**Hand-over after the customer visit: campfire popcorn popper**

The customer runs a chain of camping and garden shops. They want a long-handled popper: a lidded pot that one person holds and shakes over a campfire or grill. Their buyers now use saucepans, burn their fingers and lose corn into the fire.

**Volume:** 20,000 a year, mostly before summer.

**Use**
- One charge is 50 g of kernels and 30 ml of oil. Allow at least 2.2 litres inside with the lid shut.
- It is held 50 to 80 mm above embers for up to 4 minutes. Expect about 300 °C at the floor.
- Steam must get out. Kernels must not; theirs are screened at 6 mm.
- The lid must stay shut while shaken and gape no more than 2 mm. Shutting and releasing it takes one gloved finger and at most 20 N.
- For pouring, the lid must stay clear of the mouth with nobody holding it. For washing by hand it must come away without tools.

**Handling**
- The holding hand is bare, and at least 300 mm from the pot's rim.
- Empty mass is at most 0.9 kg.
- Held level with 0.5 kg in the pot, nothing may stay bent.
- A 200 N pull along the handle, as when the pot snags, must do no damage.
- It hangs from a hook between uses.

**Packing:** it ships assembled, in a carton 750 × 210 × 210 mm inside.

**Rules:** EU 1935/2004 for food contact.

**Cost:** at most €9 ex works, for a shelf price near €35.

**Maker:** a medium-sized metal housewares firm with machining, welding, press work, tube and wire forming, finishing lines and assembly. It has regular suppliers of castings, mouldings, glass, wood, textiles and standard hardware.

# The design

### What the corn and the fire ask

50 g of kernels is about 62 ml. Popped thirty to forty times larger, it fills 1.9 to 2.5 litres. Unpopped kernels must find their own way back to the heat.

Three loads matter:
- **Held level:** about 1.1 kg of pot and contents, 0.43 m from the grip, gives 1.1 × 9.81 × 0.43 = 4.6 N·m.
- **Snagged:** 200 N along the handle.
- **Lid dropped open:** 0.25 kg falling about 56 mm gives 0.14 J, all of it landing on the hinge.

### The layout

| Question | Taken | Alternative | Why it loses |
|---|---|---|---|
| Pot | Round bowl under a deep dome | Straight pot, flat lid | At 168 mm across, 2.2 litres needs 101 mm of depth and a 310 mm blank, against 270 mm. Kernels also sit in its corners, off the heat |
| Handle | Two rods, forked | One rod | A 6.9 mm rod is as strong in bending, but its single weld takes all the twist of pouring |
| Lid | Hinged, lifts off | Loose lid | The cook has a hot lid to put down |
| Hinge pin | Flat bar, part of the bracket | Separate pin | One more piece to buy and fit, and the lid stays on for washing |
| Lid fastening | Sprung wire loop | Bought toggle latch | More pieces and joints, against a €9 target |

### Room for the corn

The bowl is 168 mm across its wall and 80 mm deep. A 46 mm corner radius leaves a 76 mm flat floor, to which kernels roll back. It holds 1.4 litres below the lid's seat. The lid rises 63 mm and adds 1.05, so the total is just under 2.5 litres.

Thirty-two vents of 5.5 mm hold back a 6 mm kernel and give 760 mm² of opening. The corn's 7 g of water makes about 12 litres of steam. Released in one minute, that leaves at 0.26 m/s, so no pressure builds.

The lid's rolled bead sits on a ledge inside the bowl's rim, with 0.5 mm of play all round. There is no seal to burn.

### Keeping a bare hand cool

The grip starts about 334 mm from the rim, measured level to its nearest edge. Heat in a 5.5 mm steel rod in air falls by a factor of e about every 68 mm (√(kd/4h), with k = 50 and h = 15 in SI units). Some 370 mm of rod therefore brings almost none to the hand.

Two rods have a section modulus of 2 × 16.3 mm³. Under 4.6 N·m they reach 140 MPa, against 355 MPa for S355. Their welds on the bowl are 80 mm apart. The handle is fixed, because the popper fits the carton without a fold.

### A lid that hangs back and lifts off

A leaf on the lid ends in an open curl round the bracket's bar. The bar is 3 × 1.5 mm, the bore 4 mm and the mouth 1.9 mm, so the bar passes only edgewise. That happens near 110° open, and only if the lid is slid up a 25° slope. Its weight keeps it on.

At 135° the leaf's shoulders land on two ears of the bracket. Beside the slot the bracket is 13 × 1.5 mm, and it folds at 355 × 13 × 1.5²/4 = 2.6 N·m. The fall is estimated at 2.3 N·m. Drawing steel at about 200 MPa would fold at 1.5 N·m, so both hinge pieces are S355, in the cold-forming grade because the bends are tight.

### Shutting with one finger

The latch is a loop of 1.6 mm spring wire. Its two noses spring past a rolled bead on the keeper, which they overlap by 1.5 mm at dead centre. They come to rest still overlapping it by 0.9 mm. Hold-down is estimated at 11 N; shaking the 0.25 kg lid at 3 g takes 7 N. The finger end stops just above the rods, over the fork's gap, where a glove can lift it.

### Pieces, materials and processes

At 20,000 a year press tools pay. Coated mild steel costs less than stainless, and the €9 target decides that.

| Piece | Material | Process | What it asks of the shape |
|---|---|---|---|
| Bowl | DC01, 0.7 mm | Two draws, trim, step and hem | Blank 1.6 times the punch; hem made last |
| Lid | DC01, 0.6 mm | Draw, trim, pierce, curl | Vents pierced after the draw stay round |
| Hinge leaf and bracket | S355, 1.5 mm | Progressive dies | Inside bends of 1.2 mm |
| Latch bracket, keeper | DC01, 1.2 mm | Progressive dies | Bends of one thickness |
| Rods | S355, 5.5 mm | CNC wire bending, ends flattened | Straights between bends |
| Stand | S355, 4 mm | CNC wire bending | Bends of two wire diameters |
| Latch | 301 spring wire, 1.6 mm | CNC wire bending, blackened | Bends of at least two wire diameters |
| Grip, knob | Acacia, stained and varnished | Turned and drilled | Stock drills, broken edges |
| Knob's spacer | 304 stainless | Turned and drilled | A flange, to spread the knob's push over the thin lid |

Each stamped foot has a flat middle and two curved wings. It lies on a flat pressed into the wall and takes three spot welds. Pot and lid get a baked, food-safe ceramic coat.

**Bought:** a 3.9 × 32 stainless tapping screw, a wave washer that keeps it tight as the wood dries, a screw eye and a suede lace.

### Order of assembly

1. Spot weld the hinge bracket and keeper to the bowl.
2. TIG weld the rods to the bowl, join their upper ends, and weld the stand to their outsides.
3. Seat the lid. Locate the leaf from the bar and the latch bracket from the keeper, then tack both. Take the lid off and finish the spot welds. Bowl and lid stay a pair.
4. Coat and bake both.
5. Bond on the grip with epoxy; fit the eye and strap.
6. Spring the latch into its bracket and screw on the knob, over its spacer.
7. Hold the lid at 110° and slide it on to the bar.

Wood and leather go on after baking.

### Check against the brief

| Target | Verdict |
|---|---|
| Carton 750 × 210 × 210 mm | Met: 681 long, 182 wide, 190 high over the grip |
| 0.9 kg | Met before the two changes named below: bowl 0.31, lid 0.21, rods 0.17, the rest 0.16; 0.85 kg. The two, the coat and any overthick sheet have 0.05 kg to share: to be weighed again with all of them |
| 2.2 litres | Met: just under 2.5. A forty-fold pop fills it completely |
| Steam out, kernels in | Met: 5.5 mm vents |
| Hand 300 mm from the rim | Met: 334 mm |
| Bare hand for 4 minutes | To be tested over embers |
| 0.5 kg held level | Met in the rods: 140 of 355 MPa, or about 150 with their own weight. The bowl's wall at the pads is to be tested |
| 200 N pull | **Missed.** The grip's bond sees only 0.10 MPa (200 N over 2,040 mm² of bore), but the bowl's wall reaches an estimated 295 MPa at the weld pads and dents. A steel plate under each pad, on a larger flat, must spread the pull until the wall stays below the yield of DC01: 140 MPa at the lowest when cold, and less over the fire. That hot figure and the plate's size have to be worked out |
| Gape 2 mm | Hinge side met, 0.5 mm; latch side to be tested |
| Latch 20 N | To be tested: estimated 4 N oiled, 11 N dry |
| Lid stays clear when pouring | **Missed.** It rests at 135° with nobody holding it, but on the side away from the hand, so corn tipped out forward runs into it. The pot is rolled sideways to pour; past 90° the lid's weight no longer holds it open. The hinge needs a spring catch that holds the lid at 135° and still lets it lift off: its shape and force have to be worked out, and then tested |
| Lid comes off without tools | Met: lifts off near 110° |
| Hangs from a hook | Met: 8 N puts 0.6 MPa on the lace's two strands (2 × 7 mm²) and 0.05 MPa on the wood round the eye's thread; leather and acacia bear many times that |
| 300 °C, food contact | Coat to be tested at 300 °C and, with the bare screw and washer inside the lid, for migration under EU 1935/2004 |
| €9 | Not costed: pieces, coating and labour have to be priced before release. Coated mild steel, the pinless hinge and the one-piece latch serve it; the spacer, the stand and the two changes to come add to the cost |

Weak spots, each open until its test, change or answer is in:
- A latch of 1.8 mm wire would take 18 N dry, and pass 20 N with its keeper one or two tenths low. So the wire is 1.6 mm, bent to the same overlaps: (1.6/1.8)⁴ = 0.62 brings 18 N down to 11 N. The hold-down comes down from 17 N to 11 N, or 8 N with a keeper two tenths high (0.7/0.9), and still beats the 7 N of shaking.
- The bracket's surface starts to yield at 1.7 N·m, so a dropped lid may leave a slight set. The thin walls behind the hinge's feet are to be tested for the same fall; if they dent, the feet must be larger. About 20 N on the knob of the open lid (2.6 N·m over 0.13 m) folds the stop. The customer has to say whether the set and the 20 N will do. If not, the shelf must be wider: about 18 mm beside the slot for the fall (13 × 2.3/1.7), more for a harder push.
- The handle whips at about 5 Hz. With a charge of corn, 5 mm rods would take a set at about 3 g, and shaking can reach that. The rods are 5.5 mm, 1.1³ = 1.33 times as strong for 0.03 kg more, so the set comes at about 4 g: to be tested by shaking.
- Straight on the hot lid, the wooden knob would scorch, and its wide top would hold the fingers only 18 mm up. A 16 mm steel spacer lifts the knob clear and the fingers to 34 mm; whether that is enough is to be tested.
- On its bowl alone the popper would tip back on to its grip. The flat floor ends 38 mm from the bowl's axis; empty, the rods and grip put the balance point at (0.17 × 260 + 0.07 × 506)/0.85 = 94 mm, and the small pieces bring it to about 100. A wire stand under the rods, level with the floor, therefore meets the ground at 170 mm. Corn in the pot only helps, but about 2 N down on the grip still tips an empty popper. That too is a question for the customer; the remedy is a stand nearer the grip.

You won't find the plates under the pads or the lid's spring catch in the model that follows. Both must be in it before we release the popper.

design.py (build123d, millimetres) builds the pieces and their assembly, and ends with product, the parts list, where each made piece names the folder of its shop programs. Its other words: bodies: what moves as one, the first standing still; joins: how the copies of a body hold; joints: a tree, each at 0 in the pose drawn; after: joints that move first; holds_by: the pair that keeps a setting, or hand, or load; flexible: thin and springy; stops: copies that meet at the end of a range; order: each copy with the way it comes from, and how far; show: about six seconds of the product at work; stands: false if it is held, hung or bolted down; bends: pressed aside as the other moves; in_place: wound, tied or threaded where it sits; carries: the load of its use; yearly: how many are made in a year; spec: the ratings, loads, sizes and flows of such a product; turn: leaves its place by turning.

FILE: design.py
"""Campfire popcorn popper: a drawn steel bowl and vented lid, lift-off hinge, wire latch, rod handle."""
from math import asin, cos, degrees, radians, sin, tan

from build123d import *


# Bowl; radii are those of the outside
SHEET = 0.7
WALL_R = 84
BOWL_H = 80
BOWL_CORNER = 46  # it leaves a flat floor
RIM_D = 178  # inside
STEP_Z = 75  # the ledge that the lid sits on
STEP_BEND = 1.4  # inside
HEM_BEND, HEM_ANGLE, HEM_L = 0.35, 195, 2.3  # the cut edge is turned down and closed against the rim
WALL_H = STEP_Z - SHEET - STEP_BEND
DIE_R = 4  # what the sheet is drawn over

# Lid; heights are above the ledge
LID_SHEET = 0.6
LID_D, LID_H = 177, 63
DOME_R, LID_SHOULDER = 81, 44
BEAD_D, BEAD_ANGLE = 3, 300  # the cut edge is curled in under the flange
DOME_Z = BEAD_D + DIE_R  # centre of the dome's sphere
BLEND = degrees(asin((LID_H - DOME_Z - LID_SHOULDER) / (DOME_R - LID_SHOULDER)))  # latitude where the shoulder begins
CROWN_R = (DOME_R - LID_SHOULDER) * cos(radians(BLEND))  # the flat top
VENT_D = 5.5
VENT_ROWS = 8
VENT_RADII = (19, 30.5, 42, 53.5)
SCREW_HOLE = 4.5

# Stamped fittings: a foot's middle lies on a flat pressed into the wall, its wings have the wall's radius; one spot weld in each
STRIP = 1.5  # hinge
CURL_STRIP = 1.2  # latch bracket and keeper
BEND_R = 1.2  # inside
EDGE_R = 0.8
FOOT_L, FOOT_W, FOOT_MID = 48, 9, 24
WING_R, WING_FLAT, WING_TIP = 3, 2.5, 1.6
RECESS_W, RECESS_RAMP = 14, 2.5  # the flats in the bowl
FOOT_LATITUDE = 19  # middle of the lid's two feet
FOOT_Z = 53.5  # middle of the bowl's two feet
NECK_ROOT, NECK_LEAN = 6.5, 25  # their necks lean out past the rim

# Hinge: the leaf's curl turns on the bracket's flat bar, which passes the curl's mouth only edgewise.
# The shelf is square to the leaning neck, so the way off the bar is uphill and the lid's weight keeps it on
HINGE_STEEL = "structural steel S355"  # leaf and bracket catch the falling lid; the cold-forming grade S355MC, which takes their tight bends
HINGE_R, HINGE_Z = 98, 81
BAR_W = 3
NECK_L, NECK_W, SHELF_W = 13, 21, 28
SLOT_L, SLOT_W = 15, 7  # the slot runs through the bend and down the neck
EAR_L = 7.5  # two ears beyond the bar are the open stop
TONGUE_W, CURL_W = 20, 14
TONGUE_SLOPE = 35
SHOULDER = 1.7  # from the end of the straight tongue up to its shoulders, which land on the ears
CURL_BORE, CURL_START, CURL_WRAP = 4, 45, 285  # they leave a mouth of 1.9
LID_POSE, LID_OFF, LID_OPEN = 27, 110, 135  # at LID_OFF the mouth is in line with the bar; the curl's play lets the lid lean 7 degrees past LID_OPEN

# Latch
KNUCKLE_ROOT, RAMP_ANGLE, RAMP_L, KNUCKLE_WRAP = 6, 50, 3.5, 290
KNUCKLE_W, KNUCKLE_GAP = 5, 12
KEEPER_W, KEEPER_L, KEEPER_WRAP = 16, 23.5, 260  # the noses spring 1.5 to pass its bead, and stay 0.9 sprung
LATCH_WIRE = 1.6  # light enough for one finger, even dry
LATCH_BEND = 2.25 * LATCH_WIRE  # spring wire takes no less than 2
LATCH_W, LATCH_ROOT_W, LATCH_ENDS = 11, 8.3, 21
LATCH_LEG = [(18, 1), (26, -15.9), (11.5, -20.4), (14, -30), (45, -25), (54, -27.5)]  # corners, from the pivot
LATCH_SHUT, LATCH_CLEAR, LATCH_OPEN = -4.2, 40, 109

# Handle
ROD_D = 5.5  # shaking would bend 5
HANDLE_SLOPE = 14.5
GRIP_AT = (428, 0, 138)  # middle of the grip's front face
THROAT = 165  # from the grip to where the rods part
FORK_ANGLE = 6
ROD_BEND = 80
PAD_AZIMUTH, PAD_DIP = 32, 32  # where a rod lies on the bowl's round corner
SEAT_DEPTH = 2  # a flat pressed into the wall there, for the pad to lie on
PAD_L, TANG_L = 30, 20  # a rod's flattened ends, on the bowl and in the grip
FLAT_W, FLAT_T, FLAT_RUNOUT = 1.96 * ROD_D, 0.4 * ROD_D, 1.2 * ROD_D
GRIP_L, GRIP_FRONT_D, GRIP_REAR_D, GRIP_EDGE = 132, 23, 40, 2
GRIP_BORE = 11.8  # over the corners of the two tangs, which lie back to back
ROD_SEAT = 55
STAND_X, STAND_WIRE, STAND_BEND = 170, 4, 8  # empty, the popper balances at about x = 100

# Knob, eye and strap
KNOB_H, KNOB_BASE_D, KNOB_TOP_D, KNOB_BAND, KNOB_EDGE = 22, 20, 30, 4, 2
SPACER_H, SPACER_D, SPACER_FLANGE_D, SPACER_FLANGE_T = 16, 9, 16, 1.5  # between the hot lid and the knob
SCREW_D, SCREW_L, HEAD_D, HEAD_H = 3.9, 32, 7.4, 3.2  # pan-head tapping screw
WASHER_BORE, WASHER_D, WASHER_T = 4.3, 9, 0.5  # DIN 137 B M4 wave washer, pressed flat: it keeps the screw tight as the wood dries
KNOB_PILOT, KNOB_PILOT_DEPTH = 2.8, 16
EYE_WIRE, EYE_R, EYE_OUT = 2, 6, 12
EYE_THREAD, EYE_SHANK, EYE_PILOT, EYE_PILOT_DEPTH = 3, 16, 2.1, 18
LACE_W, LACE_T, LACE_EDGE = 3.5, 2, 0.7
KNOT_DROP, KNOT_D, KNOT_LEAN, TAIL_L = 108, 12, 10, 30
STRANDS = ((1, 17, 11), (-1, -4, 3))  # side of the eye, bulge of the loop, splay of the tail
DRILL_POINT = 118


def flat_depth(radius):
    """How far inside a wall of this radius the middle of a foot lies."""
    land = (FOOT_MID / 2 + WING_FLAT) / radius
    return radius * (1 - cos(land)) - WING_FLAT * sin(land)


# The flats at the handle's side: x runs along the tab, z out of the wall
DOME_NORMAL = Vector(1, 0, 0).rotate(Axis.Y, -FOOT_LATITUDE)
LID_SEAT = Plane(DOME_NORMAL * (DOME_R - flat_depth(DOME_R)) + (0, 0, DOME_Z), x_dir=DOME_NORMAL.rotate(Axis.Y, 90), z_dir=DOME_NORMAL)
BOWL_SEAT = Plane((WALL_R - flat_depth(WALL_R), 0, FOOT_Z), x_dir=(0, 0, 1), z_dir=(1, 0, 0))
OPPOSITE = Rot(0, 0, 180)
HANDLE = Plane(GRIP_AT, x_dir=(0, 1, 0), z_dir=Vector(1, 0, 0).rotate(Axis.Y, -HANDLE_SLOPE))


def rod_seat(side):
    """The flat on the bowl that a rod lies on, z out of the wall; side -1 is the front."""
    radial = Vector(1, 0, 0).rotate(Axis.Z, side * PAD_AZIMUTH)
    normal = radial * cos(radians(PAD_DIP)) - Vector(0, 0, sin(radians(PAD_DIP)))
    return Plane(radial * (WALL_R - BOWL_CORNER) + (0, 0, BOWL_CORNER) + normal * (BOWL_CORNER - SEAT_DEPTH), z_dir=normal)


def cup(inset, recessed):
    """The solid form of the bowl up to its step, inset from the outside."""
    with BuildPart() as form:
        with BuildSketch(Plane.XZ) as section:
            Polygon((0, inset), (WALL_R - inset, inset), (WALL_R - inset, WALL_H), (0, WALL_H), align=None)
            fillet(section.vertices().group_by(Axis.Y)[0].sort_by(Axis.X)[-1], BOWL_CORNER - inset)
        revolve(axis=Axis.Z)
        for side in (-1, 1):
            split(bisect_by=rod_seat(side).offset(-inset), keep=Keep.BOTTOM)
        if recessed:
            floor, rise, half = BOWL_SEAT.origin.X - inset, RECESS_RAMP / 2, RECESS_W / 2
            with BuildSketch(Plane.XZ), Locations((0, FOOT_Z)), PolarLocations(0, 2):
                Polygon((floor, half), (floor, -half), (floor + rise, -half - RECESS_RAMP), (floor + rise, half + RECESS_RAMP), align=None)
            extrude(amount=FOOT_MID, both=True, mode=Mode.SUBTRACT)
    return form.part


def step_line():
    """The middle of the sheet, from the wall out over the ledge to the foot of the rim."""
    bend = STEP_BEND + SHEET / 2
    with BuildLine() as line:
        root = JernArc((WALL_R - SHEET / 2, WALL_H), (0, 1), bend, -90)
        ledge = Line(root @ 1, (RIM_D / 2 - STEP_BEND, STEP_Z - SHEET / 2))
        JernArc(ledge @ 1, (1, 0), bend, 90)
    return line.wire()


def rim_line():
    with BuildLine() as line:
        rim = Line(step_line() @ 1, ((RIM_D + SHEET) / 2, BOWL_H - HEM_BEND - SHEET))
        hem = JernArc(rim @ 1, (0, 1), HEM_BEND + SHEET / 2, -HEM_ANGLE)
        PolarLine(hem @ 1, HEM_L, 90 - HEM_ANGLE)
    return line.wire()


def bowl_shell(edge_line, recessed):
    with BuildPart() as bowl:
        add(cup(0, recessed))
        add(cup(SHEET, recessed), mode=Mode.SUBTRACT)
        with BuildSketch(Plane.XZ):
            trace([*step_line().edges(), *edge_line.edges()], line_width=SHEET)
        revolve(axis=Axis.Z)
    return bowl.part


def make_bowl():
    return bowl_shell(rim_line(), recessed=True)


def dome(inset):
    """The solid form of the lid above its flange's radius, inset from the outside."""
    with BuildPart() as form:
        with BuildSketch(Plane.XZ):
            with BuildLine():
                wall = JernArc((DOME_R - inset, DOME_Z), (0, 1), DOME_R - inset, BLEND)
                crown = JernArc(wall @ 1, wall % 1, LID_SHOULDER - inset, 90 - BLEND)
                Polyline(crown @ 1, (0, LID_H - inset), (0, DOME_Z), wall @ 0)
            make_face()
        revolve(axis=Axis.Z)
        for seat in (LID_SEAT, Plane(OPPOSITE * LID_SEAT.location)):
            split(bisect_by=seat.offset(-inset), keep=Keep.BOTTOM)
    return form.part


def flange_line():
    with BuildLine() as line:
        root = JernArc((DOME_R - LID_SHEET / 2, DOME_Z), (0, -1), DIE_R + LID_SHEET / 2, 90)
        Line(root @ 1, ((LID_D - BEAD_D) / 2, (root @ 1).Y))
    return line.wire()


def bead_line():
    return JernArc(flange_line() @ 1, (1, 0), (BEAD_D - LID_SHEET) / 2, -BEAD_ANGLE)


def lid_shell(edge_line):
    with BuildPart() as shell:
        add(dome(0))
        add(dome(LID_SHEET), mode=Mode.SUBTRACT)
        with BuildSketch(Plane.XZ):
            trace([*flange_line().edges(), *edge_line.edges()], line_width=LID_SHEET)
        revolve(axis=Axis.Z)
    return shell.part


def vent_places():
    """Radial rows, each vent square to the dome."""
    row = []
    for radius in VENT_RADII:
        lean = asin(max(radius - CROWN_R, 0) / LID_SHOULDER)
        row.append(Location((radius, 0, LID_H - LID_SHOULDER * (1 - cos(lean))), (0, degrees(lean), 0)))
    return [turn * vent for turn in PolarLocations(0, VENT_ROWS) for vent in row]


def pierced(shell):
    with BuildPart() as lid:
        add(shell)
        with Locations(vent_places()):
            Cylinder(VENT_D / 2, 6 * LID_SHEET, mode=Mode.SUBTRACT)
        with Locations((0, 0, LID_H)):
            Hole(SCREW_HOLE / 2)
    return lid.part


def make_lid():
    return pierced(lid_shell(bead_line()))


def wing_line(radius, strip):
    """Half a foot, from its middle: flat, a knee, and then round the wall."""
    land, tip = (degrees(run / radius) for run in (FOOT_MID / 2 + WING_FLAT, FOOT_L / 2 - WING_TIP))
    with BuildLine() as line:
        wing = CenterArc((0, flat_depth(radius) - radius), radius + strip / 2, 90 - land, land - tip)
        PolarLine(wing @ 1, WING_TIP, -tip)
        knee = Axis(wing @ 0, wing % 0).intersect(Axis((0, strip / 2, 0), (1, 0, 0)))
        FilletPolyline((0, strip / 2), knee, wing @ 0, radius=WING_R + strip / 2)
    return line.wire()


def fitting(tab_line, width, cuts, radius, strip=STRIP):
    """A foot on z = 0 for a wall of this radius, with a tab that follows tab_line toward +x.
    cuts are taken out of both halves of the tab: from and to along it, and between two widths."""
    with BuildPart() as part:
        with BuildSketch(Plane.YZ):
            trace(wing_line(radius, strip).edges(), line_width=strip)
            mirror(about=Plane.YZ)
        extrude(amount=FOOT_W / 2, both=True)
        with BuildSketch(Plane.XZ):
            trace(tab_line.edges(), line_width=strip)
        extrude(amount=width / 2, both=True)
        for start, end, inner, outer in cuts:
            with BuildSketch(Plane.XZ.offset(inner / 2), Plane.XZ.offset(-outer / 2)):
                trace(tab_line.trim(start / tab_line.length, end / tab_line.length).edges(), line_width=1.1 * strip)
            extrude(amount=(outer - inner) / 2, mode=Mode.SUBTRACT)
        blank_corners = part.edges().filter_by(GeomType.LINE).filter_by(lambda e: abs(e.length - strip) < 1e-4 and abs(e.center().Y) > 1)
        fillet(blank_corners, EDGE_R)
    return part.part


TAB_START = (FOOT_W / 2, STRIP / 2)
TAB_BEND = BEND_R + STRIP / 2


def leaf_tab():
    """The tongue slopes down from the foot, turns back, and curls round the bar."""
    curl = (CURL_BORE + STRIP) / 2
    inward = lambda rise: Vector(-1, 0, 0).rotate(Axis.Y, rise)
    turn = Vector(HINGE_R, 0, HINGE_Z - STEP_Z) + inward(CURL_START) * (curl + TAB_BEND) + inward(TONGUE_SLOPE + 90) * TAB_BEND
    knee = Axis(turn, inward(TONGUE_SLOPE)).intersect(LID_SEAT.offset(STRIP / 2))
    with BuildLine() as line:
        tongue = FilletPolyline(TAB_START, *[(p.X, p.Z) for p in map(LID_SEAT.to_local_coords, (knee, turn))], radius=TAB_BEND)
        back = JernArc(tongue @ 1, tongue % 1, TAB_BEND, TONGUE_SLOPE - CURL_START - 90)
        JernArc(back @ 1, back % 1, curl, CURL_WRAP)
    return line.wire(), TONGUE_W, [(tongue.length - SHOULDER, line.wire().length, CURL_W, TONGUE_W)], DOME_R


def make_hinge_leaf():
    return fitting(*leaf_tab())


def bracket_tab():
    """The neck leans out past the rim and turns into the shelf: slot, bar and two ears."""
    root, pin = Vector(NECK_ROOT, STRIP / 2), Vector(HINGE_Z - FOOT_Z, HINGE_R - BOWL_SEAT.origin.X)
    neck, shelf = (Vector(1, 0).rotate(Axis.Z, angle) for angle in (NECK_LEAN, NECK_LEAN + 90))
    knee = Axis(root, neck).intersect(Axis(pin, shelf))
    with BuildLine() as line:
        FilletPolyline(TAB_START, root, knee, pin + shelf * (BAR_W / 2 + EAR_L), radius=TAB_BEND)
    end = line.wire().length
    bar = end - EAR_L - BAR_W
    return line.wire(), SHELF_W, [(0, NECK_L, NECK_W, SHELF_W), (bar - SLOT_W, bar, 0, SLOT_L), (end - EAR_L, end, 0, SLOT_L)], WALL_R


def make_hinge_bracket():
    return fitting(*bracket_tab())


def keeper_tab():
    """The neck leans out past the rim; the latch's noses spring under its rolled bead, past centre, and stop on the neck."""
    root = Vector(NECK_ROOT, CURL_STRIP / 2)
    with BuildLine() as line:
        neck = FilletPolyline((FOOT_W / 2, root.Y), root, root + Vector(KEEPER_L, 0).rotate(Axis.Z, NECK_LEAN), radius=BEND_R + CURL_STRIP / 2)
        JernArc(neck @ 1, neck % 1, BEND_R + CURL_STRIP / 2, KEEPER_WRAP)
    return line.wire(), KEEPER_W, [], WALL_R, CURL_STRIP


def make_keeper():
    return fitting(*keeper_tab())


def knuckle_tab():
    with BuildLine() as line:
        root = Line((FOOT_W / 2, CURL_STRIP / 2), (KNUCKLE_ROOT, CURL_STRIP / 2))
        bend = JernArc(root @ 1, root % 1, BEND_R + CURL_STRIP / 2, RAMP_ANGLE)
        ramp = PolarLine(bend @ 1, RAMP_L, RAMP_ANGLE)
        JernArc(ramp @ 1, ramp % 1, BEND_R + CURL_STRIP / 2, -KNUCKLE_WRAP)
    return line.wire(), KNUCKLE_GAP + 2 * KNUCKLE_W, [(0, line.wire().length, 0, KNUCKLE_GAP)], DOME_R, CURL_STRIP


KNUCKLE = knuckle_tab()[0].edges().sort_by(SortBy.LENGTH)[-1].arc_center
LATCH_PIVOT = LID_SEAT.from_local_coords((KNUCKLE.X, 0, KNUCKLE.Y))


def make_latch_bracket():
    return fitting(*knuckle_tab())


def latch_corners():
    leg = [(0, LATCH_ENDS / 2, 0), (0, LATCH_ROOT_W / 2, 0), *[(x, LATCH_W / 2, z) for x, z in LATCH_LEG]]
    return [Vector(x, -y, z) for x, y, z in leg] + [Vector(p) for p in reversed(leg)]


def make_latch():
    """Spring wire; the bends at its ends press into the knuckles' mouths and hold it where it is put."""
    with BuildPart() as latch:
        with BuildLine() as path:
            FilletPolyline(latch_corners(), radius=LATCH_BEND)
        with BuildSketch(Plane(path.wire() @ 0, z_dir=path.wire() % 0)):
            Circle(LATCH_WIRE / 2)
        sweep()
    return latch.part


def rod_layout(side):
    """The pad's plane and the rod's corners, from the bowl to the grip; side -1 is the front rod."""
    lie = rod_seat(side).offset(ROD_D / 2)
    middle, normal = lie.origin, lie.z_dir
    throat, end = (HANDLE.from_local_coords((side * ROD_D / 2, 0, z)) for z in (-THROAT, ROD_SEAT))
    fork = HANDLE.x_dir * side * sin(radians(FORK_ANGLE)) - HANDLE.z_dir * cos(radians(FORK_ANGLE))
    knee = Axis(throat, fork).intersect(lie)
    rise = (knee - middle).normalized()
    pad = Plane(middle - rise * PAD_L / 2, x_dir=normal, z_dir=rise)
    return pad, [pad.origin, knee, throat, end]


def flat_end(tip, length):
    """A rod's end, from the plane of its tip along z, pressed flush to the side of -x."""
    flat = tip.shift_origin(tip.origin - tip.x_dir * (ROD_D - FLAT_T) / 2)
    with BuildPart() as end:
        with BuildSketch(flat):
            Rectangle(FLAT_T, FLAT_W)
        extrude(amount=length)
        with BuildSketch(flat.offset(length)):
            Rectangle(FLAT_T, FLAT_W)
        with BuildSketch(tip.offset(length + FLAT_RUNOUT)):
            Circle(ROD_D / 2)
        loft(ruled=True)
    return end.part


def make_rod(side):
    pad, corners = rod_layout(side)
    tang = Plane(corners[-1], x_dir=HANDLE.x_dir * side, z_dir=-HANDLE.z_dir)
    neck = pad.offset(PAD_L + FLAT_RUNOUT)
    with BuildPart() as rod:
        with BuildLine():
            FilletPolyline(neck.origin, *corners[1:-1], tang.offset(TANG_L + FLAT_RUNOUT).origin, radius=ROD_BEND)
        with BuildSketch(neck):
            Circle(ROD_D / 2)
        sweep()
        add([flat_end(pad, PAD_L), flat_end(tang, TANG_L)])
    return rod.part


def make_stand():
    """A wire bow, welded to the outsides of the rods; its foot is level with the bowl's floor."""
    knee, throat = rod_layout(1)[1][1:3]
    run = (throat - knee).normalized()
    rod = knee + run * ((STAND_X - knee.X) / run.X)
    leg = rod + Vector(0, 0, 1).cross(run).normalized() * ((ROD_D + STAND_WIRE) / 2)
    foot, top = STAND_WIRE / 2, rod.Z + ROD_D / 2
    with BuildPart() as stand:
        with BuildLine() as path:
            FilletPolyline((leg.X, leg.Y, top), (leg.X, leg.Y, foot), (leg.X, -leg.Y, foot), (leg.X, -leg.Y, top), radius=STAND_BEND)
        with BuildSketch(Plane(path.wire() @ 0, z_dir=path.wire() % 0)):
            Circle(STAND_WIRE / 2)
        sweep()
    return stand.part


def drill_tip(d):
    return d / 2 / tan(radians(DRILL_POINT / 2))


def drilled(d, depth):
    """A blind hole from z = 0 along +z, with the drill's point."""
    with BuildPart() as hole:
        with BuildSketch(Plane.XZ):
            Polygon((0, 0), (d / 2, 0), (d / 2, depth), (0, depth + drill_tip(d)), align=None)
        revolve(axis=Axis.Z)
    return hole.part


def grip_section():
    with BuildSketch() as section:
        Polygon((0, 0), (GRIP_FRONT_D / 2, 0), (GRIP_REAR_D / 2, GRIP_L), (0, GRIP_L), align=None)
        fillet(section.vertices().filter_by(lambda v: v.X > 0), GRIP_EDGE)
    return section.sketch


def make_grip():
    with BuildPart() as grip:
        with BuildSketch(Plane.XZ):
            add(grip_section())
        revolve(axis=Axis.Z)
        add(drilled(GRIP_BORE, ROD_SEAT), mode=Mode.SUBTRACT)
        with Locations(Location((0, 0, GRIP_L), (180, 0, 0))):
            add(drilled(EYE_PILOT, EYE_PILOT_DEPTH), mode=Mode.SUBTRACT)
    return grip.part


def knob_section():
    with BuildSketch() as section:
        Polygon((0, 0), (KNOB_BASE_D / 2, 0), (KNOB_TOP_D / 2, KNOB_H - KNOB_BAND), (KNOB_TOP_D / 2, KNOB_H), (0, KNOB_H), align=None)
        fillet(section.vertices().filter_by(lambda v: v.X > 0 and v.Y > 0), KNOB_EDGE)
    return section.sketch


def make_knob():
    with BuildPart() as knob:
        with BuildSketch(Plane.XZ):
            add(knob_section())
        revolve(axis=Axis.Z)
        add(drilled(KNOB_PILOT, KNOB_PILOT_DEPTH), mode=Mode.SUBTRACT)
    return knob.part

def make_spacer():
    """Its flange lies on the lid and spreads the knob's push over the thin sheet."""
    bore, body, flange = SCREW_HOLE / 2, SPACER_D / 2, SPACER_FLANGE_D / 2
    with BuildPart() as spacer:
        with BuildSketch(Plane.XZ):
            Polygon((bore, 0), (flange, 0), (flange, SPACER_FLANGE_T), (body, SPACER_FLANGE_T), (body, SPACER_H), (bore, SPACER_H), align=None)
        revolve(axis=Axis.Z)
    return spacer.part


def make_knob_screw():
    with BuildPart() as screw:
        with BuildSketch(Plane.XZ):
            Polygon((0, -SCREW_L), (SCREW_D / 2, SCREW_D - SCREW_L), (SCREW_D / 2, 0), (HEAD_D / 2, 0), (HEAD_D / 2, HEAD_H), (0, HEAD_H), align=None)
        revolve(axis=Axis.Z)
        fillet(screw.edges().sort_by(Axis.Z)[-1], HEAD_H / 2)
    return screw.part


def make_washer():
    with BuildPart() as washer:
        with BuildSketch():
            Circle(WASHER_D / 2)
            Circle(WASHER_BORE / 2, mode=Mode.SUBTRACT)
        extrude(amount=WASHER_T)
    return washer.part


def make_screw_eye():
    neck, ring = 0.45 * EYE_WIRE, EYE_OUT - EYE_R
    with BuildPart() as eye:
        with BuildSketch(Plane.XZ):
            Polygon((0, -EYE_SHANK), (EYE_THREAD / 2, EYE_THREAD - EYE_SHANK), (EYE_THREAD / 2, 0), (neck, 0), (neck, ring), (0, ring), align=None)
        revolve(axis=Axis.Z)
        with Locations((0, 0, EYE_OUT)):
            Torus(EYE_R, EYE_WIRE / 2, rotation=(0, 90, 0))
    return eye.part


def make_strap():
    """A lace that hangs over the eye's wire at the origin; both strands pass through a knot of three turns."""
    gap, over = LACE_T / 2 + 0.1, (EYE_WIRE + LACE_T) / 2
    knot = Plane.XY.shift_origin((0, -KNOT_DROP, 0)).rotated((0, 0, KNOT_LEAN))
    with BuildPart() as strap:
        for side, bulge, splay in STRANDS:
            with BuildLine():
                bight = JernArc((0, 0), (side, 0), over, -side * 90)
                tied = Line((side * gap, KNOT_D * 0.6 - KNOT_DROP), (side * gap, -KNOT_D / 2 - KNOT_DROP))
                Spline(bight @ 1, (side * LACE_W + bulge / 8, -KNOT_DROP / 4), (bulge, -KNOT_DROP * 0.6), tied @ 0, tangents=((0, -1), (0, -1)))
                TangentArc(tied @ 1, (splay, (tied @ 1).Y - TAIL_L), tangent=(0, -1))
            with BuildSketch(Plane.YZ):
                RectangleRounded(LACE_T, LACE_W, LACE_EDGE)
            sweep()
        with BuildSketch(knot):
            with Locations((KNOT_D / 4, -LACE_W), (KNOT_D / 2 - LACE_T, 0), (KNOT_D / 4, LACE_W)):
                Circle(LACE_T)
            Rectangle(LACE_W, KNOT_D * 0.8, align=(Align.MIN, Align.CENTER))
        revolve(axis=Axis(knot.origin, knot.y_dir))
    return strap.part


HINGE = Vector(-HINGE_R, 0, HINGE_Z)
LID = Pos(HINGE) * Rot(0, -LID_POSE, 0) * Pos(HINGE_R, 0, STEP_Z - HINGE_Z)
UNHOOK = Vector((BAR_W + CURL_BORE) / 2 + STRIP, 0, 0).rotate(Axis.Y, -NECK_LEAN)
LATCH = LID * Pos(LATCH_PIVOT)
INSIDE = LID * Pos(0, 0, LID_H - LID_SHEET) * Rot(180, 0, 0)

EYE = HANDLE.location * Pos(0, 0, GRIP_L)
STRAP = Plane((EYE * Pos(0, 0, EYE_OUT)).position - (0, 0, EYE_R - (EYE_WIRE + LACE_T) / 2), x_dir=(0, 1, 0), z_dir=(1, 0, 0)).location

if __name__ == "__main__":
    assembly = Compound(children=[
        Location() * make_bowl(),  # Bowl-1
        OPPOSITE * BOWL_SEAT.location * make_hinge_bracket(),  # Hinge bracket-1
        BOWL_SEAT.location * make_keeper(),  # Keeper-1
        Location() * make_rod(-1),  # Front rod-1
        Location() * make_rod(1),  # Back rod-1
        Location() * make_stand(),  # Stand-1
        HANDLE.location * make_grip(),  # Grip-1
        EYE * make_screw_eye(),  # Screw eye-1
        STRAP * make_strap(),  # Strap-1
        LID * make_lid(),  # Lid-1
        LID * OPPOSITE * LID_SEAT.location * make_hinge_leaf(),  # Hinge leaf-1
        LID * LID_SEAT.location * make_latch_bracket(),  # Latch bracket-1
        LID * Pos(0, 0, LID_H) * make_spacer(),  # Spacer-1
        LID * Pos(0, 0, LID_H + SPACER_H) * make_knob(),  # Knob-1
        INSIDE * make_washer(),  # Washer-1
        INSIDE * Pos(0, 0, WASHER_T) * make_knob_screw(),  # Knob screw-1
        LATCH * make_latch(),  # Latch-1
    ])

BLACK = {"material": "steel DC01", "finish": "#2e2c2a paint"}  # a heat-proof ceramic coat, fit for food
PALE = "#cfc8b4 paint"  # the same coat on the food side
WOOD = {"material": "acacia", "finish": "mahogany"}
product = {
    "name": "Campfire popcorn popper",
    "yearly": 20000,
    "pieces": {
        "Bowl": {"folder": "bowl", **BLACK, "inside": PALE},
        "Lid": {"folder": "lid", **BLACK},
        "Hinge bracket": {"folder": "hinge_bracket", **BLACK, "material": HINGE_STEEL},
        "Hinge leaf": {"folder": "hinge_leaf", **BLACK, "material": HINGE_STEEL},
        "Latch bracket": {"folder": "latch_bracket", **BLACK},
        "Keeper": {"folder": "keeper", **BLACK},
        "Front rod": {"folder": "front_rod", **BLACK, "material": "structural steel S355"},
        "Back rod": {"folder": "back_rod", **BLACK, "material": "structural steel S355"},
        "Stand": {"folder": "stand", **BLACK, "material": "structural steel S355"},
        "Latch": {"folder": "latch", "material": "stainless spring steel 301", "finish": "blackened steel", "flexible": True},
        "Grip": {"folder": "grip", **WOOD},
        "Knob": {"folder": "knob", **WOOD},
        "Spacer": {"folder": "spacer", "material": "stainless steel 304", "finish": "stainless steel"},
        "Knob screw": {"bought": f"TAPPING {SCREW_D}x{SCREW_L}", "material": "stainless steel 304"},
        "Washer": {"bought": "DIN137 M4", "material": "stainless spring steel 301"},
        "Screw eye": {"bought": "screw eye 3 x 16, eye 10", "material": "stainless steel 304", "finish": "stainless steel", "grams": 2,
                      "threads": [{"male": True, "d": EYE_THREAD, "pitch": -1.35, "from": [0, 0, 0], "to": [0, 0, -EYE_SHANK]}]},
        "Strap": {"bought": "suede lace 3.5 x 2", "material": "leather", "finish": "#2b261e leather", "grams": 2},
    },
    "bodies": {
        "pot": ["Bowl-1"],
        "lid": ["Lid-1", "Hinge leaf-1", "Latch bracket-1", "Spacer-1", "Knob-1", "Washer-1", "Knob screw-1"],
        "latch": ["Latch-1"],
    },
    "joins": [
        ["Hinge bracket-1", "Bowl-1", "weld"],  # three spot welds through the foot, as on the next three
        ["Keeper-1", "Bowl-1", "weld"],
        ["Hinge leaf-1", "Lid-1", "weld"],  # this and the next are tacked with the lid seated, located from the bar and from the keeper's bead
        ["Latch bracket-1", "Lid-1", "weld"],
        ["Front rod-1", "Bowl-1", "weld"],  # a TIG fillet all round each pad
        ["Back rod-1", "Bowl-1", "weld"],
        ["Front rod-1", "Back rod-1", "weld"],  # a spot weld through the tangs, and a tack at the throat
        ["Stand-1", "Front rod-1", "weld"],  # where its leg crosses the rod, as on the next
        ["Stand-1", "Back rod-1", "weld"],
        ["Grip-1", "Front rod-1", "glue"],  # epoxy fills the bore and keys on the tangs
        ["Grip-1", "Back rod-1", "glue"],
        ["Strap-1", "Screw eye-1", "tie"],  # a knotted loop that hangs loose in the eye and can't leave it
    ],
    "joints": [
        # To take the lid off: hold it near LID_OFF, slide it up the shelf toward the handle, and lift
        {"name": "lid", "type": "hinge", "on": "pot", "moves": "lid", "at": HINGE, "axis": [0, -1, 0],
         "range": [-LID_POSE, LID_OPEN - LID_POSE], "after": {"latch": LATCH_CLEAR}, "holds_by": "posed"},
        # The latch swings wherever the lid stands, but only meets the keeper with the lid shut
        {"name": "latch", "type": "hinge", "on": "lid", "moves": "latch", "at": LATCH.position, "axis": [0, -1, 0],
         "range": [LATCH_SHUT, LATCH_OPEN], "after": {"lid": -LID_POSE}, "holds_by": ["Latch-1", "Latch bracket-1"]},
    ],
    "stops": [
        {"joint": "lid", "at": -LID_POSE, "between": ["Lid-1", "Bowl-1"]},
        {"joint": "lid", "at": LID_OPEN - LID_POSE, "between": ["Hinge leaf-1", "Hinge bracket-1"]},
        {"joint": "latch", "at": LATCH_SHUT, "between": ["Latch-1", "Keeper-1"]},
        {"joint": "latch", "at": LATCH_OPEN, "between": ["Latch-1", "Latch bracket-1"]},
    ],
    "bends": [["Latch-1", "Keeper-1"]],
    "order": [
        {"put": ["Bowl-1"]},
        {"put": ["Hinge bracket-1"], "from": [-1, 0, 0], "travel": 30},
        {"put": ["Keeper-1"], "from": [1, 0, 0], "travel": 30},
        {"put": ["Front rod-1"], "from": [1, -1, 0], "travel": 60},
        {"put": ["Back rod-1"], "from": [1, 1, 0], "travel": 60},
        {"put": ["Stand-1"], "from": [0, 0, -1], "travel": 80},  # the pot is coated and baked after this step
        {"put": ["Grip-1"], "from": HANDLE.z_dir, "travel": ROD_SEAT + 10},
        {"put": ["Screw eye-1"], "from": HANDLE.z_dir, "travel": EYE_SHANK + 10},
        {"put": ["Strap-1"], "in_place": "tied"},
        {"group": "lid", "steps": [
            {"put": ["Lid-1"]},
            {"put": ["Hinge leaf-1"], "from": -Plane(LID).x_dir, "travel": 30},
            {"put": ["Latch bracket-1"], "from": Plane(LID).x_dir, "travel": 30},  # the lid is coated and baked after this step
            {"put": ["Latch-1"], "from": Plane(LID).x_dir, "travel": 30},  # one end is hooked in, and the legs are squeezed until the other springs in
            {"put": ["Spacer-1"], "from": Plane(LID).z_dir, "travel": 30},
            {"put": ["Knob-1"], "from": Plane(LID).z_dir, "travel": 30},
            {"put": ["Washer-1"], "from": -Plane(LID).z_dir, "travel": 80},
            {"put": ["Knob screw-1"], "from": -Plane(LID).z_dir, "travel": 80},
        ]},
        {"put": ["@lid"], "turn": {"at": HINGE, "axis": [0, -1, 0], "angle": LID_OFF - LID_POSE}, "path": [UNHOOK, [0, 0, 60]]},
    ],
    "show": [
        {"move": {"latch": LATCH_CLEAR}, "seconds": 0.5},
        {"move": {"lid": -LID_POSE}, "seconds": 0.8},
        {"move": {"latch": LATCH_SHUT}, "seconds": 0.8},
        {"move": {"latch": LATCH_CLEAR}, "seconds": 1},
        {"move": {"lid": LID_OPEN - LID_POSE}, "seconds": 1.6},
        {"move": {"lid": 0, "latch": 0}, "seconds": 1.3},
    ],
    "stands": True,  # on the bowl's floor and the wire stand; in use it is held by the grip
    "carries": [{"on": ["Bowl-1"], "newtons": 5}],
    "spec": {
        "size": [686, RIM_D, None],
        "use": "held, outdoor, food",
        "hot": {"Bowl-1": 300},
        "loads": [{"on": "Grip-1", "newtons": 200, "way": HANDLE.z_dir}],
    },
}
